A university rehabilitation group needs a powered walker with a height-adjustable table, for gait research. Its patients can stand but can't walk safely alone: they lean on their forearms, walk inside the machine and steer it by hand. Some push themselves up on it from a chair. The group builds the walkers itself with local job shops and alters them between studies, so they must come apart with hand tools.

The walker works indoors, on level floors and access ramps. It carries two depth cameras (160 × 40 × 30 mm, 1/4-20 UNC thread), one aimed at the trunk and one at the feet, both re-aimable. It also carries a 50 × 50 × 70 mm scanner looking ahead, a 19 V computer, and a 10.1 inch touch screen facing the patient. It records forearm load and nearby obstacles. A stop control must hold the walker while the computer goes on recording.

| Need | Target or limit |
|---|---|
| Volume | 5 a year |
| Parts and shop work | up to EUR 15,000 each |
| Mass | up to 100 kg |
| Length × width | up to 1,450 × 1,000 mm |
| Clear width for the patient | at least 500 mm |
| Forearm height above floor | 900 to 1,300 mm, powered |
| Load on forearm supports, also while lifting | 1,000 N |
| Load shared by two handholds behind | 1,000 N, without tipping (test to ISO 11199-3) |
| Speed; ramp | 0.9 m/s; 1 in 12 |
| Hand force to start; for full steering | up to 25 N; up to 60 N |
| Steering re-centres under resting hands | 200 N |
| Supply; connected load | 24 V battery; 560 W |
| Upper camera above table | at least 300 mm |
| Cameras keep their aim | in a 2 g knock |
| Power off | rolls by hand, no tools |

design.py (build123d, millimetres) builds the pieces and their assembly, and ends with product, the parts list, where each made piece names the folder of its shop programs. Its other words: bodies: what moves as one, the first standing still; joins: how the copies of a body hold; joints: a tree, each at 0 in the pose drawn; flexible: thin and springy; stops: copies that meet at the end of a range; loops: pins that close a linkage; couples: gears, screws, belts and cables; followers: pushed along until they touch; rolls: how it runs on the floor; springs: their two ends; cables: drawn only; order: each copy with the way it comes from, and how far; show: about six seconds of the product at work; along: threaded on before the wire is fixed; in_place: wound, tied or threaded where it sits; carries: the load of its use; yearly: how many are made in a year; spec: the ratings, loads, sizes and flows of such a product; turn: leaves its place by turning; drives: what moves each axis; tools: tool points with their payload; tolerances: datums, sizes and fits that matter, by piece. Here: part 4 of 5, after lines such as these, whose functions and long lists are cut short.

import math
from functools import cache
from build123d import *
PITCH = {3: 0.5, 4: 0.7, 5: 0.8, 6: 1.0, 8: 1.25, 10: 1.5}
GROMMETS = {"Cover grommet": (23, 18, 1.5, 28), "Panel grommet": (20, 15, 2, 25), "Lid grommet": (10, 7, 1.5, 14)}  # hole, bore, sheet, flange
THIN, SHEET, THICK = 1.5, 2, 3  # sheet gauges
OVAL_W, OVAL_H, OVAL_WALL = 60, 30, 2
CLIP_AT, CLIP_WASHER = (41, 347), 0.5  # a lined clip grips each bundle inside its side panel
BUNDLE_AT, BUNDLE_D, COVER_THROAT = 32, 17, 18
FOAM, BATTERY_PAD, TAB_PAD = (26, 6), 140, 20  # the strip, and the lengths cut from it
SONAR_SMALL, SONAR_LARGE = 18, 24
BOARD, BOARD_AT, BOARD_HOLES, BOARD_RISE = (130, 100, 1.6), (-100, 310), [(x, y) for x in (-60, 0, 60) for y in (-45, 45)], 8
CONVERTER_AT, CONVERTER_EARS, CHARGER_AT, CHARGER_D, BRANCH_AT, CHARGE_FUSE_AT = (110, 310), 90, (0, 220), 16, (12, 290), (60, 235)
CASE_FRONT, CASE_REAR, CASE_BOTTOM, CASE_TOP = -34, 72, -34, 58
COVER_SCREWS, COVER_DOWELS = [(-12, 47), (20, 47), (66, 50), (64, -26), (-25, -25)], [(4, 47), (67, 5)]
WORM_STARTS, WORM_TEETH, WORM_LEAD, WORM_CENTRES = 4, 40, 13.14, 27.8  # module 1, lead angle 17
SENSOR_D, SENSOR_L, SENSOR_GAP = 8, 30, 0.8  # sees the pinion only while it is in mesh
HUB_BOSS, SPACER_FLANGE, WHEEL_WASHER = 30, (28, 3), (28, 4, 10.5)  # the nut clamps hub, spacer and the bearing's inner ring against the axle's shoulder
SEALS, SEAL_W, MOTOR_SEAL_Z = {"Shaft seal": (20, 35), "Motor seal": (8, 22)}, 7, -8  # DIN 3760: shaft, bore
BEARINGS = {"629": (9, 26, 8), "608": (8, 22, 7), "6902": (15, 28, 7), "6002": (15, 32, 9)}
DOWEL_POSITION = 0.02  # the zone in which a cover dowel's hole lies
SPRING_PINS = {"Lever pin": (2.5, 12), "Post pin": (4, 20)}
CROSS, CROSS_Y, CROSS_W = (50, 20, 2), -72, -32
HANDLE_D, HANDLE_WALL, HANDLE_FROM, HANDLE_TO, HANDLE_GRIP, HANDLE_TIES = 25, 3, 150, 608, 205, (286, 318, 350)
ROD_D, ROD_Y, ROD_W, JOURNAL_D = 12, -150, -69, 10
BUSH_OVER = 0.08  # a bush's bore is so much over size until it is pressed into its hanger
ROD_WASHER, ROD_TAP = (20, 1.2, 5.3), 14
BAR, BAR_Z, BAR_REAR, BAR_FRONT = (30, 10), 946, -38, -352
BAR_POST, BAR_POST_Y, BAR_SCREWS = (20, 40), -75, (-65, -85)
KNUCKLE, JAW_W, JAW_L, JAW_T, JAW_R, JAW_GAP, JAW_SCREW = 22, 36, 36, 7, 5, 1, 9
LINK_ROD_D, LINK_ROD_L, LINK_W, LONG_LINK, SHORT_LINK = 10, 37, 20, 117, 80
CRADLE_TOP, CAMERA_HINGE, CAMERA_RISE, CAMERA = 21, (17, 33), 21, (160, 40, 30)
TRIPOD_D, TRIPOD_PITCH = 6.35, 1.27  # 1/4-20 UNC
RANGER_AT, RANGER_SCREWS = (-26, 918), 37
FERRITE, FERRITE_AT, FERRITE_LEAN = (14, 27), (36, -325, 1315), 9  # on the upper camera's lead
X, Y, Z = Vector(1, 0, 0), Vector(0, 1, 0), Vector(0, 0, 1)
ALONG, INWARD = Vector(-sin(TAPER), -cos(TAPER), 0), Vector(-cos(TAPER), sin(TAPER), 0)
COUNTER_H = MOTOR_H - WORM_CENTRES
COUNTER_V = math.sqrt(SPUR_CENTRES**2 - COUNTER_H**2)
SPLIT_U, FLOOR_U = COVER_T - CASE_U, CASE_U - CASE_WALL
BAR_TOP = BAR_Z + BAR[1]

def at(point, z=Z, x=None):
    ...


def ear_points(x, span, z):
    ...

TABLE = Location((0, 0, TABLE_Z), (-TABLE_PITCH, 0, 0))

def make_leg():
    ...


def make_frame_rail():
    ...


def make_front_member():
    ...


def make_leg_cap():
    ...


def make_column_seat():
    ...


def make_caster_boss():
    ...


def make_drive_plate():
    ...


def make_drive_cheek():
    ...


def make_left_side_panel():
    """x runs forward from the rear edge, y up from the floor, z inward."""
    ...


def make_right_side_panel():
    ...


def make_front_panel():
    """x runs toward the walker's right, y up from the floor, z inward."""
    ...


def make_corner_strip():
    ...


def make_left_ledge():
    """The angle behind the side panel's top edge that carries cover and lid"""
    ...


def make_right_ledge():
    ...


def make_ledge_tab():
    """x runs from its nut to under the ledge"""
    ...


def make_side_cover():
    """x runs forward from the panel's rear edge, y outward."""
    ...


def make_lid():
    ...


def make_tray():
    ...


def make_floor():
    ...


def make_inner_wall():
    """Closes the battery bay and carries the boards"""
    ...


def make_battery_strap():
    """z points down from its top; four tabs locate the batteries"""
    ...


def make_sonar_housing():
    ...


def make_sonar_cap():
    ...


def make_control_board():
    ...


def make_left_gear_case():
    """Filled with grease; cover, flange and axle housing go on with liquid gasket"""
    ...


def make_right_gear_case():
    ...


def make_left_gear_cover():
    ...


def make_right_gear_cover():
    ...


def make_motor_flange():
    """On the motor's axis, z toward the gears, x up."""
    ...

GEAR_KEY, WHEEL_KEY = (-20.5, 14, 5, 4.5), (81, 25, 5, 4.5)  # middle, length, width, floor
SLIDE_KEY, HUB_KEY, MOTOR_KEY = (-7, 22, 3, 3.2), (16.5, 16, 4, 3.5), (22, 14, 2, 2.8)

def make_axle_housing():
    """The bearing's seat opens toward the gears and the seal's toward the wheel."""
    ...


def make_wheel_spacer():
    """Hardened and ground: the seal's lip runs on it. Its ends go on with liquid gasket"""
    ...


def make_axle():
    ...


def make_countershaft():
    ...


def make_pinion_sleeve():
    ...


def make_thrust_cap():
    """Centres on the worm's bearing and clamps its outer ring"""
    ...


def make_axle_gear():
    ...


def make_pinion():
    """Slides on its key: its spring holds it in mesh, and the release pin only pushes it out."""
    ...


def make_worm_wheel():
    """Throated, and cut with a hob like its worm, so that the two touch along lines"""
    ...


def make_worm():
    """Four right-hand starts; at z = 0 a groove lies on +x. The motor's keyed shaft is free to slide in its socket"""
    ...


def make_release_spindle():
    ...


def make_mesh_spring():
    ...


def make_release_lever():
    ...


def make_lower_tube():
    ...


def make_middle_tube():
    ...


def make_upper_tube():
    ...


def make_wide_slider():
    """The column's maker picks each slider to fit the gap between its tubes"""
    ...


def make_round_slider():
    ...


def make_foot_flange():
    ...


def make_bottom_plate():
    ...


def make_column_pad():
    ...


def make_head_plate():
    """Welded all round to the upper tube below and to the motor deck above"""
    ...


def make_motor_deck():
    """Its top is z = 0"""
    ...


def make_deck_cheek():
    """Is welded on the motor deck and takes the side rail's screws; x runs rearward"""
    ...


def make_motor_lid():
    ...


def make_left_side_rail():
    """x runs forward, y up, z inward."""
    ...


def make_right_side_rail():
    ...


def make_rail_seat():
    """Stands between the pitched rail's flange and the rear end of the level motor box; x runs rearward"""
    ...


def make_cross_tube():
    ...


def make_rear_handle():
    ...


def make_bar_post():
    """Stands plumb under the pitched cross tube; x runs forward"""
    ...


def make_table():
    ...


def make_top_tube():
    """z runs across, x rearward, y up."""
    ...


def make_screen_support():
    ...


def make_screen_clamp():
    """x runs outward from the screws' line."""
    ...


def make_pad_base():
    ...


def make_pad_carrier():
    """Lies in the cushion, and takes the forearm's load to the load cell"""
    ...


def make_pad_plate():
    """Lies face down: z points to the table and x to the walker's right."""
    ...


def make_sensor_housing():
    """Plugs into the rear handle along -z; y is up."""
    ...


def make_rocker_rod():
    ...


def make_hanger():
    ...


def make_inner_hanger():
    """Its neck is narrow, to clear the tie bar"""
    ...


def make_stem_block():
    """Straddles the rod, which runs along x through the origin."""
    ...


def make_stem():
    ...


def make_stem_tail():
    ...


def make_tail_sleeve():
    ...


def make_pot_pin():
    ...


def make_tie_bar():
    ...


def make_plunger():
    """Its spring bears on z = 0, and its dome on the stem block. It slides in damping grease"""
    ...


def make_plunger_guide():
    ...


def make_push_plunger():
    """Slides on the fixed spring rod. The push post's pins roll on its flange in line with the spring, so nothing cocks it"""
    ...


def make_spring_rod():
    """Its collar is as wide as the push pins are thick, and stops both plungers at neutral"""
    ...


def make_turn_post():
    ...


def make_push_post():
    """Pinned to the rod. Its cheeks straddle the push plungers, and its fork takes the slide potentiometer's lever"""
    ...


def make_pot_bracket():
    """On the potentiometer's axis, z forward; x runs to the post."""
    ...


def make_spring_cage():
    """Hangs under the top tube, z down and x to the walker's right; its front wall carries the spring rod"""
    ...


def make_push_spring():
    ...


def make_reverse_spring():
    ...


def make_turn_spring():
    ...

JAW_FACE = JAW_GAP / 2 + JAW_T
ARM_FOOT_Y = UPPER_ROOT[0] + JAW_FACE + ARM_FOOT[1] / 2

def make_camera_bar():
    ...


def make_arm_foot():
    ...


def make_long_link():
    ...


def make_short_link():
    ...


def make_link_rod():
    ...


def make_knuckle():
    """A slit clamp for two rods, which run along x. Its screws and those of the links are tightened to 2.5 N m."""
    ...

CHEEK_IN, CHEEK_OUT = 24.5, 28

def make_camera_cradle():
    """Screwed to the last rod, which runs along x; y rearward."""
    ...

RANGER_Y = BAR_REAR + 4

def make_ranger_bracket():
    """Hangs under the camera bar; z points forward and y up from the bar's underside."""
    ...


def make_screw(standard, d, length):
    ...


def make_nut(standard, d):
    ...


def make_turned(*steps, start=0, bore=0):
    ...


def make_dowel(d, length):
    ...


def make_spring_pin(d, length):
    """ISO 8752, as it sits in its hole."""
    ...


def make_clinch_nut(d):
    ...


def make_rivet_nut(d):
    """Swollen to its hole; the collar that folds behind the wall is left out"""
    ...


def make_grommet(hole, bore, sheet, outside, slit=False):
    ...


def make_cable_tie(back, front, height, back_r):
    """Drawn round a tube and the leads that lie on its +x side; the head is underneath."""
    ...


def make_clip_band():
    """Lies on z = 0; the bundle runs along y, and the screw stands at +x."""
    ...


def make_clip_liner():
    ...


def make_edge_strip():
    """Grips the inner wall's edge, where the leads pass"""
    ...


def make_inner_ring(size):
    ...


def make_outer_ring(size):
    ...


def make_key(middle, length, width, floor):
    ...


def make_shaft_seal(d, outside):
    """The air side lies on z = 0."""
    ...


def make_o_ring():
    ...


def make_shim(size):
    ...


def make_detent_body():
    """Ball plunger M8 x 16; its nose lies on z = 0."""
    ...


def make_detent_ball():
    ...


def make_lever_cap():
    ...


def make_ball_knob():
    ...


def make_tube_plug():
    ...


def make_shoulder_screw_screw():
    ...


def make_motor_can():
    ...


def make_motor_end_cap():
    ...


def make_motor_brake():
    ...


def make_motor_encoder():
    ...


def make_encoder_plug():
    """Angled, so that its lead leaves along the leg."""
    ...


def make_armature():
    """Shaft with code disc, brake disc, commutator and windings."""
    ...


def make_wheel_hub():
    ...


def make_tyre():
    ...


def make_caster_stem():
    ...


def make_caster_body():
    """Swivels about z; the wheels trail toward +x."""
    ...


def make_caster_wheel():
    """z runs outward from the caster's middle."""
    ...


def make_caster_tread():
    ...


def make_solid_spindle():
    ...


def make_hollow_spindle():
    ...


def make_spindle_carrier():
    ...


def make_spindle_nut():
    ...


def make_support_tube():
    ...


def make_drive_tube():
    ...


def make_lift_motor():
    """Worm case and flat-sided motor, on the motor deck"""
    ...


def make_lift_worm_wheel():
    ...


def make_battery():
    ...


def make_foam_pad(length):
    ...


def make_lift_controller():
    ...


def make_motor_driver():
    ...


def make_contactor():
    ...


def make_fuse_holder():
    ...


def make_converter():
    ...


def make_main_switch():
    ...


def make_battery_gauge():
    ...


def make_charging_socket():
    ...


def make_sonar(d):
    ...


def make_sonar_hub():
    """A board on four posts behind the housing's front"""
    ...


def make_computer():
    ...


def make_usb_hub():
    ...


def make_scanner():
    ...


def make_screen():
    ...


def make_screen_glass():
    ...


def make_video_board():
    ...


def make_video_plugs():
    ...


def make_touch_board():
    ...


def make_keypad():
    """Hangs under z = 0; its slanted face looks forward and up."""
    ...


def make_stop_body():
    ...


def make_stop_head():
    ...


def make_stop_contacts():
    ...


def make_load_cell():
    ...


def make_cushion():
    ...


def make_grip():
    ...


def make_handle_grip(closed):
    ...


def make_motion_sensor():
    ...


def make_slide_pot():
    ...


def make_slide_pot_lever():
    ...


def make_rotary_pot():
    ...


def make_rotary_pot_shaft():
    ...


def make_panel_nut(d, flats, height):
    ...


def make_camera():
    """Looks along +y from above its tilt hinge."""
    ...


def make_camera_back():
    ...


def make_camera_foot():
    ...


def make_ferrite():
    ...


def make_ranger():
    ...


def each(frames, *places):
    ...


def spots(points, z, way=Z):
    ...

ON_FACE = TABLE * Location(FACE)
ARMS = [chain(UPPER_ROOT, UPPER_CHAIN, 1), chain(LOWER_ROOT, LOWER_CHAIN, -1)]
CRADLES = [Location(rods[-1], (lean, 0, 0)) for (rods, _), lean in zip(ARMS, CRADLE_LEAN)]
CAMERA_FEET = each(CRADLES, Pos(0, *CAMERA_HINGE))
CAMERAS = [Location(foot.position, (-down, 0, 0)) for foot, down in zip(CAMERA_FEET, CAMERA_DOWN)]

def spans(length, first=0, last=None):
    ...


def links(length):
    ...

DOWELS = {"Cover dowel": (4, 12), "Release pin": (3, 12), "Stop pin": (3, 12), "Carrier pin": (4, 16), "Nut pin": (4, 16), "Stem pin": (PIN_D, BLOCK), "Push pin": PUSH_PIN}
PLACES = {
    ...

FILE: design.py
    # camera arms
    "Camera bar": [Pos(0, 0, BAR_Z)],
    "Bar screw": spots([(0, y) for y in BAR_SCREWS], BAR_Z - SHEET, -Z),
    "Ranger bracket": [at((0, RANGER_Y, BAR_Z), -Y, X)],
    "Ranger": [at((RANGER_AT[0], RANGER_Y, RANGER_AT[1]), Y, X)],
    "Ranger screw": [at((x, RANGER_Y + 1.5, z), Y) for x, z in ear_points(RANGER_AT[0], RANGER_SCREWS, RANGER_AT[1])],
    "Ranger nut": [at((x, RANGER_Y - SHEET, z), -Y) for x, z in ear_points(RANGER_AT[0], RANGER_SCREWS, RANGER_AT[1])],
    "Arm foot": [Pos(0, ARM_FOOT_Y, BAR_TOP)],
    "Foot screw": spots(ear_points(0, 16, ARM_FOOT_Y), BAR_Z, -Z),
    "Link rod": [at(rod, X) for rods, _ in ARMS for rod in rods],
    "Knuckle": spans(KNUCKLE),
    "Root screw": each(spans(KNUCKLE, 0, 1), *spots(ear_points(0, 2 * JAW_SCREW, 0), JAW_FACE)),
    "Knuckle screw": each(spans(KNUCKLE, 1), *spots(ear_points(0, 2 * JAW_SCREW, 0), JAW_FACE)),
    "Knuckle nut": each(spans(KNUCKLE, 1), *spots(ear_points(0, 2 * JAW_SCREW, 0), -JAW_FACE, -Z)),
    "Long link": links(LONG_LINK),
    "Short link": links(SHORT_LINK),
    "Link screw": [at(rod + way * (LINK_ROD_L / 2 + THICK), way) for rods, _ in ARMS for rod in rods[1:-1] for way in (-X, X)],
    "Camera cradle": CRADLES,
    "Cradle screw": each(CRADLES, *[at(way * CHEEK_OUT, way) for way in (-X, X)]),
    "Camera foot": CAMERA_FEET,
    "Camera screw": each(CRADLES, at((0, CAMERA_HINGE[0], CRADLE_TOP - 5), -Z)),
    **dict.fromkeys(["Camera", "Camera back"], CAMERAS),
    "Ferrite": [Location(FERRITE_AT, (-FERRITE_LEAN, 0, 0))],
}

# Set screws, ball plungers, and the screws of gearboxes, columns, handlebar and camera links go in with threadlocker.
SCREWS = {name: size for size, names in {
    ("ISO7380", 3, 4): ["Spare screw"],
    ("ISO7380", 3, 6): ["Sonar screw", "Scanner screw", "Board screw", "Lid screw", "Ranger screw", "Slide pot screw"],
    ("ISO7380", 3, 12): ["Strip screw"],
    ("ISO7380", 4, 6): ["Ledge screw", "Pod screw", "Power screw", "Branch screw", "Wall screw", "Strap screw", "Blanking screw", "Clip screw"],
    ("ISO7380", 4, 8): ["Computer screw", "Converter screw", "Keypad screw"],
    ("ISO7380", 4, 10): ["Spindle screw", "Clamp screw", "Tray screw"],
    ("ISO7380", 4, 12): ["Link screw", "Lift motor screw", "Panel screw", "Floor screw"],
    ("ISO7380", 4, 16): ["Cage screw"],
    ("ISO7380", 4, 20): ["Knuckle screw", "Cradle screw"],
    ("ISO7380", 4, 25): ["Root screw"],
    ("ISO7380", 4, 30): ["Pad screw"],
    ("ISO7380", 5, 12): ["Rod screw"],
    ("ISO7380", 5, 16): ["Plate screw"],
    ("ISO7380", 5, 20): ["Top screw", "Hanger screw"],
    ("ISO7380", 6, 8): ["Grease plug"],
    ("ISO7380", 6, 10): ["Rail screw"],
    ("ISO4762", 4, 12): ["Housing screw", "Cap screw"],
    ("ISO4762", 4, 16): ["Post screw"],
    ("ISO4762", 4, 20): ["Flange screw"],
    ("ISO4762", 4, 40): ["Bracket screw"],
    ("ISO4762", 5, 16): ["Case bolt", "Cell screw"],
    ("ISO4762", 5, 20): ["Foot screw"],
    ("ISO4762", 6, 14): ["Foot bolt"],
    ("ISO4762", 6, 25): ["Bar screw"],
    ("ISO10642", 4, 20): ["Cover screw", "Motor screw"],
    ("ISO4026", 3, 5): ["Pot screw"],
    ("WOOD", 4, 16): ["Table screw"],
}.items() for name in names}
NUTS = {"Dome nut": ("DIN1587", 6), "Wheel nut": ("ISO10511", 10), "Knuckle nut": ("ISO10511", 4), "Worm nut": ("ISO10511", 8), "Plunger nut": ("ISO10511", 6)}
CLINCH_NUTS = {"Ledge nut": 4, "Tray nut": 4, "Floor nut": 4, "Converter nut": 4, "Clamp nut": 4, "Clip nut": 4, "Strip nut": 3, "Ranger nut": 3}
RIVET_NUTS = {"Floor rivet nut": 4, "Panel rivet nut": 4, "Cage rivet nut": 4, "Top rivet nut": 5}
TIES = {"Leg tie": (OVAL_W / 2, OVAL_W / 2 + 8, OVAL_H, OVAL_H / 2 - 0.5), "Bundle tie": (CROSS[0] / 2, CROSS[0] / 2 + BUNDLE_D, CROSS[1], 3),
        "Handle tie": (HANDLE_D / 2, HANDLE_D / 2 + 4, HANDLE_D, HANDLE_D / 2 - 0.1)}
KEYS = {"Gear key": GEAR_KEY, "Wheel key": WHEEL_KEY, "Slide key": SLIDE_KEY, "Hub key": HUB_KEY, "Motor key": MOTOR_KEY}

if __name__ == "__main__":
    assembly = Compound(children=[
        *[p * make_leg() for p in PLACES["Leg"]],  # Leg
        *[p * make_frame_rail() for p in PLACES["Frame rail"]],  # Frame rail
        *[p * make_front_member() for p in PLACES["Front member"]],  # Front member
        *[p * make_leg_cap() for p in PLACES["Leg cap"]],  # Leg cap
        *[p * make_column_seat() for p in PLACES["Column seat"]],  # Column seat
        *[p * make_caster_boss() for p in PLACES["Caster boss"]],  # Caster boss
        *[p * make_drive_plate() for p in PLACES["Drive plate"]],  # Drive plate
        *[p * make_drive_cheek() for p in PLACES["Drive cheek"]],  # Drive cheek
        *[p * make_rivet_nut(RIVET_NUTS["Floor rivet nut"]) for p in PLACES["Floor rivet nut"]],  # Floor rivet nut
        *[p * make_rivet_nut(RIVET_NUTS["Panel rivet nut"]) for p in PLACES["Panel rivet nut"]],  # Panel rivet nut
        *[p * make_cable_tie(*TIES["Leg tie"]) for p in PLACES["Leg tie"]],  # Leg tie
        *[p * make_caster_stem() for p in PLACES["Caster stem"]],  # Caster stem
        *[p * make_caster_body() for p in PLACES["Caster body"]],  # Caster body
        *[p * make_caster_wheel() for p in PLACES["Caster wheel"]],  # Caster wheel
        *[p * make_caster_tread() for p in PLACES["Caster tread"]],  # Caster tread
        *[p * make_right_side_panel() for p in PLACES["Right side panel"]],  # Right side panel
        *[p * make_left_side_panel() for p in PLACES["Left side panel"]],  # Left side panel
        *[p * make_right_ledge() for p in PLACES["Right ledge"]],  # Right ledge
        *[p * make_left_ledge() for p in PLACES["Left ledge"]],  # Left ledge
        *[p * make_screw(*SCREWS["Ledge screw"]) for p in PLACES["Ledge screw"]],  # Ledge screw
        *[p * make_clinch_nut(CLINCH_NUTS["Ledge nut"]) for p in PLACES["Ledge nut"]],  # Ledge nut
        *[p * make_ledge_tab() for p in PLACES["Ledge tab"]],  # Ledge tab
        *[p * make_screw(*SCREWS["Spare screw"]) for p in PLACES["Spare screw"]],  # Spare screw
        *[p * make_clip_band() for p in PLACES["Clip band"]],  # Clip band
        *[p * make_clip_liner() for p in PLACES["Clip liner"]],  # Clip liner
        *[p * make_screw(*SCREWS["Clip screw"]) for p in PLACES["Clip screw"]],  # Clip screw
        *[p * make_turned((8, CLIP_WASHER), bore=4.3) for p in PLACES["Clip washer"]],  # Clip washer
        *[p * make_clinch_nut(CLINCH_NUTS["Clip nut"]) for p in PLACES["Clip nut"]],  # Clip nut
        *[p * make_screw(*SCREWS["Panel screw"]) for p in PLACES["Panel screw"]],  # Panel screw
        *[p * make_lift_controller() for p in PLACES["Lift controller"]],  # Lift controller
        *[p * make_motor_driver() for p in PLACES["Motor driver"]],  # Motor driver
        *[p * make_screw(*SCREWS["Pod screw"]) for p in PLACES["Pod screw"]],  # Pod screw
        *[p * make_turned((6, 12)) for p in PLACES["Front stud"]],  # Front stud
        *[p * make_nut(*NUTS["Dome nut"]) for p in PLACES["Dome nut"]],  # Dome nut
        *[p * make_front_panel() for p in PLACES["Front panel"]],  # Front panel
        *[p * make_corner_strip() for p in PLACES["Corner strip"]],  # Corner strip
        *[p * make_screw(*SCREWS["Strip screw"]) for p in PLACES["Strip screw"]],  # Strip screw
        *[p * make_clinch_nut(CLINCH_NUTS["Strip nut"]) for p in PLACES["Strip nut"]],  # Strip nut
        *[p * make_grommet(*GROMMETS["Panel grommet"]) for p in PLACES["Panel grommet"]],  # Panel grommet
        *[p * make_contactor() for p in PLACES["Contactor"]],  # Contactor
        *[p * make_fuse_holder() for p in PLACES["Fuse holder"]],  # Fuse holder
        *[p * make_screw(*SCREWS["Power screw"]) for p in PLACES["Power screw"]],  # Power screw
        *[p * make_main_switch() for p in PLACES["Main switch"]],  # Main switch
        *[p * make_battery_gauge() for p in PLACES["Battery gauge"]],  # Battery gauge
        *[p * make_sonar_housing() for p in PLACES["Sonar housing"]],  # Sonar housing
        *[p * make_sonar_cap() for p in PLACES["Sonar cap"]],  # Sonar cap
        *[p * make_sonar(SONAR_SMALL) for p in PLACES["Small sonar"]],  # Small sonar
        *[p * make_sonar(SONAR_LARGE) for p in PLACES["Large sonar"]],  # Large sonar
        *[p * make_panel_nut(SONAR_SMALL, 22, 3) for p in PLACES["Small sonar nut"]],  # Small sonar nut
        *[p * make_panel_nut(SONAR_LARGE, 28, 3) for p in PLACES["Large sonar nut"]],  # Large sonar nut
        *[p * make_sonar_hub() for p in PLACES["Sonar hub"]],  # Sonar hub
        *[p * make_screw(*SCREWS["Sonar screw"]) for p in PLACES["Sonar screw"]],  # Sonar screw
        *[p * make_side_cover() for p in PLACES["Side cover"]],  # Side cover
        *[p * make_grommet(*GROMMETS["Cover grommet"], slit=True) for p in PLACES["Cover grommet"]],  # Cover grommet
        *[p * make_turned((4, 10)) for p in PLACES["Cover stud"]],  # Cover stud
        *[p * make_ball_knob() for p in PLACES["Ball knob"]],  # Ball knob
        *[p * make_lid() for p in PLACES["Lid"]],  # Lid
        *[p * make_tray() for p in PLACES["Tray"]],  # Tray
        *[p * make_screw(*SCREWS["Tray screw"]) for p in PLACES["Tray screw"]],  # Tray screw
        *[p * make_clinch_nut(CLINCH_NUTS["Tray nut"]) for p in PLACES["Tray nut"]],  # Tray nut
        *[p * make_computer() for p in PLACES["Computer"]],  # Computer
        *[p * make_screw(*SCREWS["Computer screw"]) for p in PLACES["Computer screw"]],  # Computer screw
        *[p * make_usb_hub() for p in PLACES["USB hub"]],  # USB hub
        *[p * make_scanner() for p in PLACES["Scanner"]],  # Scanner
        *[p * make_screw(*SCREWS["Scanner screw"]) for p in PLACES["Scanner screw"]],  # Scanner screw
        *[p * make_floor() for p in PLACES["Floor"]],  # Floor
        *[p * make_screw(*SCREWS["Floor screw"]) for p in PLACES["Floor screw"]],  # Floor screw
        *[p * make_clinch_nut(CLINCH_NUTS["Floor nut"]) for p in PLACES["Floor nut"]],  # Floor nut
        *[p * make_inner_wall() for p in PLACES["Inner wall"]],  # Inner wall
        *[p * make_screw(*SCREWS["Wall screw"]) for p in PLACES["Wall screw"]],  # Wall screw
        *[p * make_edge_strip() for p in PLACES["Edge strip"]],  # Edge strip
        *[p * make_turned((4.2, BOARD_RISE), bore=3) for p in PLACES["Standoff"]],  # Standoff
        *[p * make_control_board() for p in PLACES["Control board"]],  # Control board
        *[p * make_screw(*SCREWS["Board screw"]) for p in PLACES["Board screw"]],  # Board screw
        *[p * make_converter() for p in PLACES["Converter"]],  # Converter
        *[p * make_screw(*SCREWS["Converter screw"]) for p in PLACES["Converter screw"]],  # Converter screw

        *[p * make_clinch_nut(CLINCH_NUTS["Converter nut"]) for p in PLACES["Converter nut"]],  # Converter nut
        *[p * make_fuse_holder() for p in PLACES["Branch fuse holder"]],  # Branch fuse holder
        *[p * make_fuse_holder() for p in PLACES["Charge fuse holder"]],  # Charge fuse holder
        *[p * make_screw(*SCREWS["Branch screw"]) for p in PLACES["Branch screw"]],  # Branch screw
        *[p * make_charging_socket() for p in PLACES["Charging socket"]],  # Charging socket
        *[p * make_panel_nut(CHARGER_D, 19, 3) for p in PLACES["Socket nut"]],  # Socket nut
        *[p * make_battery() for p in PLACES["Battery"]],  # Battery
        *[p * make_battery_strap() for p in PLACES["Battery strap"]],  # Battery strap
        *[p * make_foam_pad(BATTERY_PAD) for p in PLACES["Battery pad"]],  # Battery pad
        *[p * make_foam_pad(TAB_PAD) for p in PLACES["Tab pad"]],  # Tab pad
        *[p * make_screw(*SCREWS["Strap screw"]) for p in PLACES["Strap screw"]],  # Strap screw
        *[p * make_right_gear_case() for p in PLACES["Right gear case"]],  # Right gear case
        *[p * make_left_gear_case() for p in PLACES["Left gear case"]],  # Left gear case
        *[p * make_right_gear_cover() for p in PLACES["Right gear cover"]],  # Right gear cover
        *[p * make_left_gear_cover() for p in PLACES["Left gear cover"]],  # Left gear cover
        *[p * make_dowel(*DOWELS["Cover dowel"]) for p in PLACES["Cover dowel"]],  # Cover dowel
        *[p * make_screw(*SCREWS["Cover screw"]) for p in PLACES["Cover screw"]],  # Cover screw
        *[p * make_screw(*SCREWS["Case bolt"]) for p in PLACES["Case bolt"]],  # Case bolt
        *[p * make_motor_flange() for p in PLACES["Motor flange"]],  # Motor flange
        *[p * make_screw(*SCREWS["Flange screw"]) for p in PLACES["Flange screw"]],  # Flange screw
        *[p * make_screw(*SCREWS["Motor screw"]) for p in PLACES["Motor screw"]],  # Motor screw
        *[p * make_shaft_seal(*SEALS["Motor seal"]) for p in PLACES["Motor seal"]],  # Motor seal
        *[p * make_motor_can() for p in PLACES["Motor can"]],  # Motor can
        *[p * make_motor_end_cap() for p in PLACES["Motor end cap"]],  # Motor end cap
        *[p * make_motor_brake() for p in PLACES["Motor brake"]],  # Motor brake
        *[p * make_motor_encoder() for p in PLACES["Motor encoder"]],  # Motor encoder
        *[p * make_encoder_plug() for p in PLACES["Encoder plug"]],  # Encoder plug
        *[p * make_armature() for p in PLACES["Armature"]],  # Armature
        *[p * make_worm() for p in PLACES["Worm"]],  # Worm
        *[p * make_key(*KEYS["Motor key"]) for p in PLACES["Motor key"]],  # Motor key
        *[p * make_nut(*NUTS["Worm nut"]) for p in PLACES["Worm nut"]],  # Worm nut
        *[p * make_thrust_cap() for p in PLACES["Thrust cap"]],  # Thrust cap
        *[p * make_screw(*SCREWS["Cap screw"]) for p in PLACES["Cap screw"]],  # Cap screw
        *[p * make_screw(*SCREWS["Grease plug"]) for p in PLACES["Grease plug"]],  # Grease plug
        *[p * make_countershaft() for p in PLACES["Countershaft"]],  # Countershaft
        *[p * make_key(*KEYS["Slide key"]) for p in PLACES["Slide key"]],  # Slide key
        *[p * make_key(*KEYS["Hub key"]) for p in PLACES["Hub key"]],  # Hub key
        *[p * make_worm_wheel() for p in PLACES["Worm wheel"]],  # Worm wheel
        *[p * make_pinion() for p in PLACES["Pinion"]],  # Pinion
        *[p * make_pinion_sleeve() for p in PLACES["Pinion sleeve"]],  # Pinion sleeve
        *[p * make_mesh_spring() for p in PLACES["Mesh spring"]],  # Mesh spring
        *[p * make_turned((SENSOR_D, SENSOR_L)) for p in PLACES["Mesh sensor"]],  # Mesh sensor
        *[p * make_panel_nut(SENSOR_D, 13, 4) for p in PLACES["Sensor nut"]],  # Sensor nut
        *[p * make_shim("6902") for p in PLACES["Axle shim"]],  # Axle shim
        *[p * make_shim("608") for p in PLACES["Countershaft shim"]],  # Countershaft shim
        *[p * make_axle() for p in PLACES["Axle"]],  # Axle
        *[p * make_key(*KEYS["Gear key"]) for p in PLACES["Gear key"]],  # Gear key
        *[p * make_key(*KEYS["Wheel key"]) for p in PLACES["Wheel key"]],  # Wheel key
        *[p * make_axle_gear() for p in PLACES["Axle gear"]],  # Axle gear
        *[p * make_wheel_spacer() for p in PLACES["Wheel spacer"]],  # Wheel spacer
        *[p * make_wheel_hub() for p in PLACES["Wheel hub"]],  # Wheel hub
        *[p * make_tyre() for p in PLACES["Tyre"]],  # Tyre
        *[p * make_axle_housing() for p in PLACES["Axle housing"]],  # Axle housing
        *[p * make_screw(*SCREWS["Housing screw"]) for p in PLACES["Housing screw"]],  # Housing screw
        *[p * make_shaft_seal(*SEALS["Shaft seal"]) for p in PLACES["Shaft seal"]],  # Shaft seal
        *[p * make_turned(WHEEL_WASHER[:2], bore=WHEEL_WASHER[2]) for p in PLACES["Wheel washer"]],  # Wheel washer
        *[p * make_nut(*NUTS["Wheel nut"]) for p in PLACES["Wheel nut"]],  # Wheel nut
        *[p * make_release_spindle() for p in PLACES["Release spindle"]],  # Release spindle
        *[p * make_release_lever() for p in PLACES["Release lever"]],  # Release lever
        *[p * make_dowel(*DOWELS["Release pin"]) for p in PLACES["Release pin"]],  # Release pin
        *[p * make_dowel(*DOWELS["Stop pin"]) for p in PLACES["Stop pin"]],  # Stop pin
        *[p * make_o_ring() for p in PLACES["O-ring"]],  # O-ring
        *[p * make_spring_pin(*SPRING_PINS["Lever pin"]) for p in PLACES["Lever pin"]],  # Lever pin
        *[p * make_lever_cap() for p in PLACES["Lever cap"]],  # Lever cap
        *[p * make_detent_body() for p in PLACES["Detent body"]],  # Detent body
        *[p * make_detent_ball() for p in PLACES["Detent ball"]],  # Detent ball
        *[p * make_inner_ring("6902") for p in PLACES["Inner axle bearing inner ring"]],  # Inner axle bearing inner ring
        *[p * make_outer_ring("6902") for p in PLACES["Inner axle bearing outer ring"]],  # Inner axle bearing outer ring
        *[p * make_inner_ring("6002") for p in PLACES["Outer axle bearing inner ring"]],  # Outer axle bearing inner ring
        *[p * make_outer_ring("6002") for p in PLACES["Outer axle bearing outer ring"]],  # Outer axle bearing outer ring
        *[p * make_inner_ring("608") for p in PLACES["Countershaft bearing inner ring"]],  # Countershaft bearing inner ring
        *[p * make_outer_ring("608") for p in PLACES["Countershaft bearing outer ring"]],  # Countershaft bearing outer ring
        *[p * make_inner_ring("629") for p in PLACES["Worm bearing inner ring"]],  # Worm bearing inner ring
        *[p * make_outer_ring("629") for p in PLACES["Worm bearing outer ring"]],  # Worm bearing outer ring
        *[p * make_inner_ring("608") for p in PLACES["Head bearing inner ring"]],  # Head bearing inner ring
        *[p * make_outer_ring("608") for p in PLACES["Head bearing outer ring"]],  # Head bearing outer ring
        *[p * make_bottom_plate() for p in PLACES["Bottom plate"]],  # Bottom plate
        *[p * make_foot_flange() for p in PLACES["Foot flange"]],  # Foot flange
        *[p * make_screw(*SCREWS["Foot bolt"]) for p in PLACES["Foot bolt"]],  # Foot bolt
        *[p * make_lower_tube() for p in PLACES["Lower tube"]],  # Lower tube
        *[p * make_column_pad() for p in PLACES["Column pad"]],  # Column pad
        *[p * make_middle_tube() for p in PLACES["Middle tube"]],  # Middle tube
        *[p * make_spindle_carrier() for p in PLACES["Spindle carrier"]],  # Spindle carrier
        *[p * make_hollow_spindle() for p in PLACES["Hollow spindle"]],  # Hollow spindle
        *[p * make_upper_tube() for p in PLACES["Upper tube"]],  # Upper tube
        *[p * make_spindle_nut() for p in PLACES["Spindle nut"]],  # Spindle nut
        *[p * make_support_tube() for p in PLACES["Support tube"]],  # Support tube
        *[p * make_drive_tube() for p in PLACES["Drive tube"]],  # Drive tube
        *[p * make_turned((22, 7), bore=8.1) for p in PLACES["Spindle bearing"]],  # Spindle bearing
        *[p * make_solid_spindle() for p in PLACES["Solid spindle"]],  # Solid spindle
        *[p * make_screw(*SCREWS["Spindle screw"]) for p in PLACES["Spindle screw"]],  # Spindle screw
        *[p * make_dowel(*DOWELS["Carrier pin"]) for p in PLACES["Carrier pin"]],  # Carrier pin
        *[p * make_dowel(*DOWELS["Nut pin"]) for p in PLACES["Nut pin"]],  # Nut pin
        *[p * make_wide_slider() for p in PLACES["Wide slider"]],  # Wide slider
        *[p * make_round_slider() for p in PLACES["Round slider"]],  # Round slider
        *[p * make_head_plate() for p in PLACES["Head plate"]],  # Head plate
        *[p * make_motor_deck() for p in PLACES["Motor deck"]],  # Motor deck
        *[p * make_motor_lid() for p in PLACES["Motor lid"]],  # Motor lid
        *[p * make_lift_motor() for p in PLACES["Lift motor"]],  # Lift motor
        *[p * make_lift_worm_wheel() for p in PLACES["Lift worm wheel"]],  # Lift worm wheel
        *[p * make_deck_cheek() for p in PLACES["Deck cheek"]],  # Deck cheek
        *[p * make_screw(*SCREWS["Lift motor screw"]) for p in PLACES["Lift motor screw"]],  # Lift motor screw
        *[p * make_screw(*SCREWS["Lid screw"]) for p in PLACES["Lid screw"]],  # Lid screw
        *[p * make_grommet(*GROMMETS["Lid grommet"]) for p in PLACES["Lid grommet"]],  # Lid grommet
        *[p * make_screw(*SCREWS["Rail screw"]) for p in PLACES["Rail screw"]],  # Rail screw
        *[p * make_right_side_rail() for p in PLACES["Right side rail"]],  # Right side rail
        *[p * make_left_side_rail() for p in PLACES["Left side rail"]],  # Left side rail
        *[p * make_rail_seat() for p in PLACES["Rail seat"]],  # Rail seat
        *[p * make_cross_tube() for p in PLACES["Cross tube"]],  # Cross tube
        *[p * make_tube_plug() for p in PLACES["Tube plug"]],  # Tube plug
        *[p * make_cable_tie(*TIES["Bundle tie"]) for p in PLACES["Bundle tie"]],  # Bundle tie
        *[p * make_rear_handle() for p in PLACES["Rear handle"]],  # Rear handle
        *[p * make_cable_tie(*TIES["Handle tie"]) for p in PLACES["Handle tie"]],  # Handle tie
        *[p * make_handle_grip(closed=False) for p in PLACES["Right handle grip"]],  # Right handle grip
        *[p * make_handle_grip(closed=True) for p in PLACES["Left handle grip"]],  # Left handle grip
        *[p * make_sensor_housing() for p in PLACES["Sensor housing"]],  # Sensor housing
        *[p * make_motion_sensor() for p in PLACES["Motion sensor"]],  # Motion sensor
        *[p * make_bar_post() for p in PLACES["Bar post"]],  # Bar post
        *[p * make_table() for p in PLACES["Table"]],  # Table
        *[p * make_screw(*SCREWS["Table screw"]) for p in PLACES["Table screw"]],  # Table screw
        *[p * make_screen_support() for p in PLACES["Screen support"]],  # Screen support
        *[p * make_top_tube() for p in PLACES["Top tube"]],  # Top tube
        *[p * make_screw(*SCREWS["Top screw"]) for p in PLACES["Top screw"]],  # Top screw
        *[p * make_rivet_nut(RIVET_NUTS["Top rivet nut"]) for p in PLACES["Top rivet nut"]],  # Top rivet nut
        *[p * make_rivet_nut(RIVET_NUTS["Cage rivet nut"]) for p in PLACES["Cage rivet nut"]],  # Cage rivet nut
        *[p * make_screw(*SCREWS["Blanking screw"]) for p in PLACES["Blanking screw"]],  # Blanking screw
        *[p * make_screen() for p in PLACES["Screen"]],  # Screen
        *[p * make_screen_glass() for p in PLACES["Screen glass"]],  # Screen glass
        *[p * make_video_board() for p in PLACES["Video board"]],  # Video board
        *[p * make_video_plugs() for p in PLACES["Video plugs"]],  # Video plugs
        *[p * make_touch_board() for p in PLACES["Touch board"]],  # Touch board
        *[p * make_screen_clamp() for p in PLACES["Screen clamp"]],  # Screen clamp
        *[p * make_screw(*SCREWS["Clamp screw"]) for p in PLACES["Clamp screw"]],  # Clamp screw
        *[p * make_clinch_nut(CLINCH_NUTS["Clamp nut"]) for p in PLACES["Clamp nut"]],  # Clamp nut
        *[p * make_keypad() for p in PLACES["Keypad"]],  # Keypad
        *[p * make_screw(*SCREWS["Keypad screw"]) for p in PLACES["Keypad screw"]],  # Keypad screw
        *[p * make_stop_body() for p in PLACES["Stop body"]],  # Stop body
        *[p * make_stop_head() for p in PLACES["Stop head"]],  # Stop head
        *[p * make_stop_contacts() for p in PLACES["Stop contacts"]],  # Stop contacts
        *[p * make_pad_base() for p in PLACES["Pad base"]],  # Pad base
        *[p * make_turned((9, 0.8), bore=4.3) for p in PLACES["Pad washer"]],  # Pad washer
        *[p * make_screw(*SCREWS["Pad screw"]) for p in PLACES["Pad screw"]],  # Pad screw
        *[p * make_load_cell() for p in PLACES["Load cell"]],  # Load cell
        *[p * make_screw(*SCREWS["Cell screw"]) for p in PLACES["Cell screw"]],  # Cell screw
        *[p * make_pad_plate() for p in PLACES["Pad plate"]],  # Pad plate
        *[p * make_pad_carrier() for p in PLACES["Pad carrier"]],  # Pad carrier
        *[p * make_screw(*SCREWS["Plate screw"]) for p in PLACES["Plate screw"]],  # Plate screw
        *[p * make_cushion() for p in PLACES["Cushion"]],  # Cushion
        *[p * make_rocker_rod() for p in PLACES["Rocker rod"]],  # Rocker rod
        *[p * make_hanger() for p in PLACES["Hanger"]],  # Hanger
        *[p * make_turned((18, 1), (JOURNAL_D + 2.06, 7), bore=JOURNAL_D + BUSH_OVER) for p in PLACES["Hanger bush"]],  # Hanger bush
        *[p * make_inner_hanger() for p in PLACES["Inner hanger"]],  # Inner hanger
        *[p * make_turned((20, 1), (ROD_D + 2.06, 7), bore=ROD_D + BUSH_OVER) for p in PLACES["Inner bush"]],  # Inner bush
        *[p * make_screw(*SCREWS["Hanger screw"]) for p in PLACES["Hanger screw"]],  # Hanger screw
        *[p * make_stem_block() for p in PLACES["Stem block"]],  # Stem block
        *[p * make_stem() for p in PLACES["Stem"]],  # Stem
        *[p * make_grip() for p in PLACES["Grip"]],  # Grip
        *[p * make_stem_tail() for p in PLACES["Stem tail"]],  # Stem tail
        *[p * make_tail_sleeve() for p in PLACES["Tail sleeve"]],  # Tail sleeve
        *[p * make_pot_pin() for p in PLACES["Pot pin"]],  # Pot pin
        *[p * make_screw(*SCREWS["Pot screw"]) for p in PLACES["Pot screw"]],  # Pot screw
        *[p * make_dowel(*DOWELS["Stem pin"]) for p in PLACES["Stem pin"]],  # Stem pin
        *[p * make_tie_bar() for p in PLACES["Tie bar"]],  # Tie bar
        *[p * make_shoulder_screw_screw() for p in PLACES["Tie screw"]],  # Tie screw
        *[p * make_push_post() for p in PLACES["Push post"]],  # Push post
        *[p * make_spring_pin(*SPRING_PINS["Post pin"]) for p in PLACES["Post pin"]],  # Post pin
        *[p * make_turn_post() for p in PLACES["Turn post"]],  # Turn post
        *[p * make_screw(*SCREWS["Post screw"]) for p in PLACES["Post screw"]],  # Post screw
        *[p * make_screw(*SCREWS["Bracket screw"]) for p in PLACES["Bracket screw"]],  # Bracket screw
        *[p * make_pot_bracket() for p in PLACES["Pot bracket"]],  # Pot bracket
        *[p * make_rotary_pot() for p in PLACES["Rotary pot"]],  # Rotary pot
        *[p * make_rotary_pot_shaft() for p in PLACES["Rotary pot shaft"]],  # Rotary pot shaft
        *[p * make_panel_nut(7, 10, 2.5) for p in PLACES["Rotary pot nut"]],  # Rotary pot nut
        *[p * make_turn_spring() for p in PLACES["Turn spring"]],  # Turn spring
        *[p * make_push_spring() for p in PLACES["Push spring"]],  # Push spring
        *[p * make_reverse_spring() for p in PLACES["Reverse spring"]],  # Reverse spring
        *[p * make_plunger() for p in PLACES["Plunger"]],  # Plunger
        *[p * make_nut(*NUTS["Plunger nut"]) for p in PLACES["Plunger nut"]],  # Plunger nut
        *[p * make_plunger_guide() for p in PLACES["Plunger guide"]],  # Plunger guide
        *[p * make_dowel(*DOWELS["Push pin"]) for p in PLACES["Push pin"]],  # Push pin
        *[p * make_spring_rod() for p in PLACES["Spring rod"]],  # Spring rod
        *[p * make_push_plunger() for p in PLACES["Push plunger"]],  # Push plunger
        *[p * make_turned(ROD_WASHER[:2], bore=ROD_WASHER[2]) for p in PLACES["Rod washer"]],  # Rod washer
        *[p * make_screw(*SCREWS["Rod screw"]) for p in PLACES["Rod screw"]],  # Rod screw
        *[p * make_spring_cage() for p in PLACES["Spring cage"]],  # Spring cage
        *[p * make_screw(*SCREWS["Cage screw"]) for p in PLACES["Cage screw"]],  # Cage screw
        *[p * make_slide_pot() for p in PLACES["Slide pot"]],  # Slide pot
        *[p * make_slide_pot_lever() for p in PLACES["Slide pot lever"]],  # Slide pot lever
        *[p * make_screw(*SCREWS["Slide pot screw"]) for p in PLACES["Slide pot screw"]],  # Slide pot screw
        *[p * make_camera_bar() for p in PLACES["Camera bar"]],  # Camera bar
        *[p * make_screw(*SCREWS["Bar screw"]) for p in PLACES["Bar screw"]],  # Bar screw
        *[p * make_ranger_bracket() for p in PLACES["Ranger bracket"]],  # Ranger bracket
        *[p * make_ranger() for p in PLACES["Ranger"]],  # Ranger
        *[p * make_screw(*SCREWS["Ranger screw"]) for p in PLACES["Ranger screw"]],  # Ranger screw
        *[p * make_clinch_nut(CLINCH_NUTS["Ranger nut"]) for p in PLACES["Ranger nut"]],  # Ranger nut
        *[p * make_arm_foot() for p in PLACES["Arm foot"]],  # Arm foot
        *[p * make_screw(*SCREWS["Foot screw"]) for p in PLACES["Foot screw"]],  # Foot screw
        *[p * make_link_rod() for p in PLACES["Link rod"]],  # Link rod
        *[p * make_knuckle() for p in PLACES["Knuckle"]],  # Knuckle
        *[p * make_screw(*SCREWS["Root screw"]) for p in PLACES["Root screw"]],  # Root screw
        *[p * make_screw(*SCREWS["Knuckle screw"]) for p in PLACES["Knuckle screw"]],  # Knuckle screw
        *[p * make_nut(*NUTS["Knuckle nut"]) for p in PLACES["Knuckle nut"]],  # Knuckle nut
        *[p * make_long_link() for p in PLACES["Long link"]],  # Long link
        *[p * make_short_link() for p in PLACES["Short link"]],  # Short link
        *[p * make_screw(*SCREWS["Link screw"]) for p in PLACES["Link screw"]],  # Link screw
        *[p * make_camera_cradle() for p in PLACES["Camera cradle"]],  # Camera cradle
        *[p * make_screw(*SCREWS["Cradle screw"]) for p in PLACES["Cradle screw"]],  # Cradle screw
        *[p * make_camera_foot() for p in PLACES["Camera foot"]],  # Camera foot
        *[p * make_screw("ISO7380", TRIPOD_D, 9.5) for p in PLACES["Camera screw"]],  # Camera screw
        *[p * make_camera() for p in PLACES["Camera"]],  # Camera
        *[p * make_camera_back() for p in PLACES["Camera back"]],  # Camera back
        *[p * make_ferrite() for p in PLACES["Ferrite"]],  # Ferrite
    ])


# ---------------------------------------------------------------- product
SIDES = ("right", "left")
STEEL, SHEET_STEEL, ALLOY_STEEL, ALUMINIUM, SOFT_ALUMINIUM = "mild steel S235", "steel DC01", "alloy steel 42CrMo4", "aluminium 6061-T6", "aluminium 5052-H32"
GREY, PALE, WHITE, BLACK, SLATE = "#7b878e paint", "#a9b7bd paint", "#d9dde2 paint", "#17191c paint", "#70737c paint"


def made(material, finish, *names):
    return {name: {"folder": name.lower().replace(" ", "_"), "material": material, "finish": finish} for name in names}


def bought(title, **parts):
    """A bought part or unit; each of its pieces as (material, finish, grams, threads ...)."""
    return {name.replace("_", " "): {"bought": title, "material": material, "finish": finish, "grams": grams, **({"threads": sum(threads, [])} if threads else {})}
            for name, (material, finish, grams, *threads) in parts.items()}


def xyz(v):
    return [round(n, 4) for n in Vector(v)]


def threaded(points, d, depth, way=Z, male=False, pitch=None):
    return [{"male": male, "d": d, "pitch": pitch or PITCH[d], "from": xyz(p), "to": xyz(Vector(p) + way * depth)} for p in points]


def copies(*names):
    return [f"{name}-{k + 1}" for name in names for k in range(len(PLACES[name]))]


def half(side, *names):
    """The copies on the right (0) or on the left (1)."""
    return [copy for name in names for copy in copies(name)[side * len(PLACES[name]) // 2:(side + 1) * len(PLACES[name]) // 2]]


def handed(side, name):
    return f"{SIDES[side].title()} {name}-1"


def plane_of(copy):
    name, number = copy.rsplit("-", 1)
    return Plane(PLACES[name][int(number) - 1])


def point(frame, *p):
    return xyz((frame * Pos(*p)).position)


def pairs(first, second, how):
    """Joins each copy of the first to the copy of the second that it belongs to."""
    a, b = copies(first), copies(second)
    return [[copy, b[k * len(b) // len(a)], how] for k, copy in enumerate(a)]


def rings(*names, which=("inner", "outer")):
    return [f"{name} {ring} ring" for name in names for ring in which]


def ring_of(side, k):
    """The sliders of ring k in a column."""
    return [copy for name in ("Wide slider", "Round slider") for copy in half(side, name)[2 * k:2 * k + 2]]


def put(names, way=None, travel=30):
    names = [names] if isinstance(names, str) else names
    return [{"put": names, **({"from": xyz(way), "travel": travel} if way else {})}]


def fit(names, travel=30, sign=1, axis="z_dir"):
    """Each copy comes in along an axis of its own; those that come the same way share a step."""
    ways = {}
    for copy in names:
        ways.setdefault(tuple(xyz(getattr(plane_of(copy), axis) * sign)), []).append(copy)
    return [step for way, group in ways.items() for step in put(group, way, travel)]


def screw(names):
    return fit(names, SCREWS[names[0].rsplit("-", 1)[0]][2] + 2)


def aside(name, steps, way=None, travel=30, **more):
    return [{"group": name, "steps": steps}, {**put("@" + name, way, travel)[0], **more}]


CASTER, MOTOR = ["Caster stem", "Caster body", "Caster wheel", "Caster tread"], ["Motor can", "Motor end cap", "Motor brake", "Motor encoder", "Armature"]
COLUMN_PARTS = {
    **dict.fromkeys(["Lower tube", "Middle tube", "Upper tube", "Foot flange", "Bottom plate", "Column pad", "Head plate", "Motor deck", "Deck cheek", "Motor lid"], ("steel", PALE)),
    **dict.fromkeys(["Wide slider", "Round slider", "Spindle carrier", "Spindle nut", "Lift worm wheel"], ("acetal (POM)", "white plastic")),
    **dict.fromkeys(["Solid spindle", "Hollow spindle", "Spindle bearing", "Carrier pin", "Nut pin", *rings("Head bearing")], ("steel", "steel")),
    **dict.fromkeys(["Spindle screw", "Lift motor screw", "Lid screw", "Lift motor"], ("steel", "zinc steel")),
    **dict.fromkeys(["Support tube", "Drive tube"], ("aluminium", "aluminium")),
    "Lid grommet": ("rubber", "black rubber"),
}
COLUMN = "three-stage lifting column with telescopic lead screw, worm gear motor 24 V 70 W, Hall sensors and wrap-spring brake, stroke 650, 1200 N, 26 mm/s, welded head, static bending 400 N m"
MONITOR = ["Screen", "Screen glass", "Video board", "Video plugs", "Touch board"]
P_CLIP = "P-clip 16 mm, band 12 wide, rubber-lined steel, M5"
SPRUNG = list(zip(copies("Push spring", "Reverse spring", "Turn spring"), copies("Push plunger", "Plunger"), ("forward plunger", "reverse plunger", "right plunger", "left plunger")))
TABLE_Y, TABLE_UP = Plane(TABLE).y_dir, Plane(TABLE).z_dir


def drive_steps(side):
    def of(*names):
        return half(side, *names)

    out, name = X * (2 * side - 1), SIDES[side]
    cover_bearing, floor_bearing = zip(*[of(ring) for ring in rings("Countershaft bearing")])
    cover_shim, floor_shim = of("Countershaft shim")
    # Both shafts get their wheels and bearings on the bench, and then go into the case together, in mesh.
    counter = (put(of("Countershaft")) + put(list(floor_bearing), out, 10) + fit(of("Slide key", "Hub key"), 10, axis="x_dir") + put(of("Worm wheel"), -out, 70) + put(of("Mesh spring"), -out, 50)
               + put(of("Pinion"), -out, 40) + put(of("Pinion sleeve"), -out, 20) + put(list(cover_bearing), -out, 10))
    axle = (put(of("Axle")) + put(of(*rings("Outer axle bearing")), out, 70) + fit(of("Gear key"), 10, axis="x_dir") + put(of("Axle gear"), -out) + put(of(*rings("Inner axle bearing")), -out))
    shafts = aside(f"{name} countershaft", counter) + aside(f"{name} axle", axle, -Y, 40)
    cover = put(handed(side, "gear cover")) + put([*of("Axle shim"), cover_shim], out, 10)
    motor = (put(of(*MOTOR)) + aside(f"{name} flange", put(of("Motor flange")) + put(of("Motor seal"), Y, 12), Y, 50) + screw(of("Motor screw")) + fit(of("Motor key"), 10, axis="x_dir"))
    worm = ([{**put(of("Worm"), -Y, 125)[0], "lead": WORM_LEAD, "at": xyz(plane_of(of("Worm")[0]).origin)}] + put(of(*rings("Worm bearing")), Y) + put(of("Worm nut"), Y, 12)
            + put(of("Thrust cap"), Y) + screw(of("Cap screw")))
    release = put(of("Release spindle")) + put(of("Release pin"), -Z) + put(of("Stop pin"), out) + put(of("O-ring"), -Z, 60)
    gearbox = (put(handed(side, "gear case")) + put(floor_shim, -out, 80) + put(of("Axle housing"), out) + screw(of("Housing screw")) + aside(f"{name} shafts", shafts, -out, 150)
               + put(of("Cover dowel"), -out) + aside(f"{name} cover", cover, -out) + screw(of("Cover screw")) + aside(f"{name} release", release, Z, 60)
               + put(of("Detent body", "Detent ball"), Y, 35) + worm + aside(f"{name} motor", motor, -Y, 40) + screw(of("Flange screw"))
               + put(of("Mesh sensor"), Y) + put(of("Sensor nut"), Y, 12) + screw(of("Grease plug"))
               + put(of("Shaft seal"), out, 60) + put(of("Wheel spacer"), out, 65)
               + fit(of("Wheel key"), 10, axis="x_dir") + put(of("Wheel hub", "Tyre"), out, 50) + put(of("Wheel washer"), out) + put(of("Wheel nut"), out))
    plug = fit(of("Encoder plug"), 30, axis="x_dir")
    return aside(f"{name} drive", gearbox, -Z, 40) + screw(of("Case bolt")) + put(of("Release lever"), Z) + put(of("Lever pin"), out, 14) + put(of("Lever cap"), out) + plug


def column_steps(side):
    return put(half(side, *COLUMN_PARTS), Z) + screw(half(side, "Foot bolt"))


def panel_steps(side):
    inward = Vector(INWARD.X * (2 * side - 1), INWARD.Y, 0)
    ledge = put(handed(side, "ledge")) + put(half(side, "Ledge tab"), -Z) + put(half(side, "Cover stud"), -Z, 12) + fit(half(side, "Ledge nut", "Tray nut"), 8)
    clip = fit(half(side, "Clip nut"), 8) + put(half(side, "Clip band", "Clip liner"), inward) + put(half(side, "Clip washer"), inward, 12) + screw(half(side, "Clip screw"))
    panel = (put(handed(side, "side panel")) + put(half(side, "Front stud") + copies("Strip nut") * side, Y, 14) + aside(f"{SIDES[side]} ledge", ledge, inward) + screw(half(side, "Ledge screw"))
             + put(("Lift controller-1", "Motor driver-1")[side], inward, 60) + screw(half(side, "Pod screw")) + screw(half(side, "Spare screw")) + clip)
    return aside(f"{SIDES[side]} panel", panel, -inward, 80) + screw(half(side, "Panel screw"))


def box_steps():
    wall = (put("Inner wall-1") + put(copies("Standoff", "Converter nut"), Y, 12) + fit(copies("Edge strip"), 12, axis="x_dir") + put("Control board-1", -Y)
            + screw(copies("Board screw")) + put(copies("Converter", "Branch fuse holder", "Charge fuse holder"), -Y) + screw(copies("Converter screw")) + screw(copies("Branch screw"))
            + put("Charging socket-1", Y) + put("Socket nut-1", -Y))
    front = (put("Front panel-1") + put(copies("Contactor", "Fuse holder"), Y) + screw(copies("Power screw"))
             + put(copies("Main switch", "Battery gauge", "Panel grommet"), -Y))
    sonars = (put("Sonar housing-1") + put("Sonar cap-1", -Z) + put("Sonar cap-2", Z) + fit(copies("Small sonar", "Large sonar"), 20)
              + fit(copies("Small sonar nut", "Large sonar nut"), 16) + put("Sonar hub-1", Y, 60) + screw(copies("Sonar screw")))
    tray = put("Tray-1") + put("Scanner-1", Z) + screw(copies("Scanner screw")) + put("Lid-1", -Z) + put("Computer-1", Z) + screw(copies("Computer screw")) + put("USB hub-1", Z)
    strap = put("Battery strap-1") + put(copies("Battery pad"), -Z, 170) + put(copies("Tab pad"), -Z)
    return (aside("floor", put("Floor-1") + fit(copies("Floor nut"), 8), Z) + screw(copies("Floor screw")) + aside("inner wall", wall, Z) + screw(copies("Wall screw"))
            + put("Battery-1", Z, 270) + put("Battery-2", Z, 270) + aside("strap", strap, Z, 270) + screw(copies("Strap screw")) + panel_steps(0) + panel_steps(1)
            + aside("front", front, -Y, 60) + aside("sonars", sonars, -Y) + put(copies("Dome nut"), -Y, 12) + put("Corner strip-1", -Y) + screw(copies("Strip screw"))
            + aside("tray", tray, Z) + screw(copies("Tray screw")) + put(copies("Side cover"), Z) + put(copies("Ball knob", "Cover grommet"), Z))


def handlebar_steps():
    def plunger(side):
        out = X * (2 * side - 1)
        return [step for name in ("Plunger guide", "Turn spring", "Plunger") for step in put(half(side, name), out, 70)] + put(half(side, "Plunger nut"), -out, 12)

    steps = put("Rocker rod-1") + aside("push post", put("Push post-1") + fit(copies("Push pin"), 16, -1), X, 300) + put("Post pin-1", TABLE_Y, 22)
    for side, out in enumerate((-X, X)):
        stem = put(half(side, "Stem block")) + put(half(side, "Stem"), TABLE_UP) + ([] if side else put("Stem tail-1", -TABLE_UP) + put("Tail sleeve-1", -TABLE_UP, 40))
        steps += aside(f"{SIDES[side]} inner hanger", put(half(side, "Inner hanger")) + put(half(side, "Inner bush"), -out), out, 200)
        steps += aside(f"{SIDES[side]} turn post", put(half(side, "Turn post")) + plunger(side), out, 170) + aside(f"{SIDES[side]} stem", stem, out, 110)
        steps += aside(f"{SIDES[side]} hanger", put(half(side, "Hanger")) + put(half(side, "Hanger bush"), -out), out)
    pot = put("Pot bracket-1") + put(copies("Rotary pot", "Rotary pot shaft"), TABLE_Y) + put("Rotary pot nut-1", -TABLE_Y)
    springs = (put("Spring rod-1") + fit(copies("Push plunger"), 40) + fit(copies("Reverse spring", "Push spring"), 40) + put("Rod washer-1", TABLE_Y) + screw(["Rod screw-2"]))
    cage = (put("Spring cage-1") + aside("push springs", springs, TABLE_Y, 80) + screw(["Rod screw-1"]) + put(copies("Slide pot", "Slide pot lever"), X) + screw(copies("Slide pot screw")))
    return (steps + screw(["Post screw-1"]) + put(copies("Pot pin", "Stem pin"), TABLE_Y) + aside("turn sensor", pot, TABLE_Y) + screw(["Bracket screw-1"]) + screw(["Pot screw-1"])
            + aside("spring cage", cage, TABLE_UP, 50))


def table_steps():
    top = put("Table-1") + put(copies("Stop body", "Stop head"), TABLE_UP) + put("Stop contacts-1", -TABLE_UP)
    for side in (0, 1):
        pad = (put(half(side, "Pad base")) + put(half(side, "Load cell"), TABLE_UP) + screw(half(side, "Cell screw")) + put(half(side, "Pad plate"), TABLE_UP)
               + put(half(side, "Pad carrier"), TABLE_UP) + screw(half(side, "Plate screw")) + put(half(side, "Cushion"), TABLE_UP))
        top += aside(f"{SIDES[side]} pad", pad, TABLE_UP) + fit(half(side, "Pad washer"), 8) + screw(half(side, "Pad screw"))
    forward = Plane(ON_FACE).z_dir
    support, top_tube = put("Screen support-1") + fit(copies("Clamp nut"), 8), put("Top tube-1") + fit(copies("Top rivet nut", "Cage rivet nut"), 14)
    table = (put("Cross tube-1") + put("Right side rail-1", -X, 60) + put("Left side rail-1", X, 60) + put(copies("Rear handle", "Rail seat", "Bar post"), -TABLE_UP, 60) + fit(copies("Tube plug"))
             + aside("table top", top, TABLE_UP, 40) + screw(copies("Table screw")) + aside("support", support, TABLE_UP) + aside("top tube", top_tube, TABLE_UP)
             + screw(copies("Top screw")) + screw(copies("Blanking screw")) + aside("handlebar", handlebar_steps(), -TABLE_UP, 250) + screw(copies("Hanger screw")) + screw(copies("Cage screw"))
             + put("Tie bar-1", -TABLE_Y) + put(copies("Tie screw"), -TABLE_Y)
             + put(copies("Grip"), TABLE_UP, 110) + put("Keypad-1", -TABLE_UP) + screw(copies("Keypad screw")) + put(copies(*MONITOR), forward) + put(copies("Screen clamp"), forward)
             + screw(copies("Clamp screw")) + put(copies("Right handle grip", "Left handle grip"), TABLE_Y, 210)
             + aside("handle sensor", put("Sensor housing-1") + put("Motion sensor-1", X, 40), TABLE_Y))
    return aside("table", table, Z, 60) + screw(copies("Rail screw"))

def arm_steps():
    def take(name, count=2):
        return [waiting[name].pop(0) for _ in range(count)]

    waiting = {name: copies(name) for name in PLACES}
    steps = put("Camera bar-1") + put("Arm foot-1", Z) + screw(copies("Foot screw"))
    for arm, (_, frames) in enumerate(ARMS):
        for k, (length, frame) in enumerate(frames):
            out = Plane(frame).z_dir
            if length != KNUCKLE:
                pair = take("Long link" if length == LONG_LINK else "Short link")
                steps += put(pair[0], -X) + put(pair[1], X) + screw(take("Link screw"))
                continue
            knuckle = put(take("Knuckle", 1), k == 0 and out) + put(take("Link rod"), X, 40)
            if k == 0:
                steps += knuckle + screw(take("Root screw"))
            else:
                steps += aside(f"knuckle {arm}.{k}", knuckle + screw(take("Knuckle screw")) + fit(take("Knuckle nut"), 10), Plane(frame).y_dir) + screw(take("Link screw"))
        up = Plane(CRADLES[arm]).z_dir
        head = put(half(arm, "Camera cradle")) + put(half(arm, "Camera foot", "Camera", "Camera back"), up) + fit(half(arm, "Camera screw"), 12)
        steps += aside(f"camera {arm}", head, (up, Y + up * 0.5)[arm], 40) + screw(half(arm, "Cradle screw"))
    ranger = put("Ranger bracket-1") + fit(copies("Ranger nut"), 8) + put("Ranger-1", Y) + screw(copies("Ranger screw"))
    return aside("camera arms", steps, -Y, 330) + aside("ranger", ranger, -Z) + screw(copies("Bar screw"))


def dowelled(hand, seat, into):
    """Two dowels locate a gear cover, so their holes are held close in case and cover, from the joint face and the countershaft's seat."""
    return {"datums": [[SPLIT_U, hand * COUNTER_V, CASE_TOP - 2], [seat + into, hand * COUNTER_V, COUNTER_H + BEARINGS["608"][1] / 2]],
            "features": [{"at": [SPLIT_U + into, hand * v, h], "size": "H7", "position": DOWEL_POSITION} for v, h in COVER_DOWELS]}


def hinge(name, on, copy, axis, **more):
    return {"name": name, "type": "hinge", "on": on, "moves": name, "at": xyz(plane_of(copy).origin), "axis": xyz(axis), **more}


def slide(name, on, copy, axis, span, **more):
    return {**hinge(name, on, copy, axis, range=span, **more), "type": "slide"}


BODIES, JOINTS, COUPLES = {}, [], []
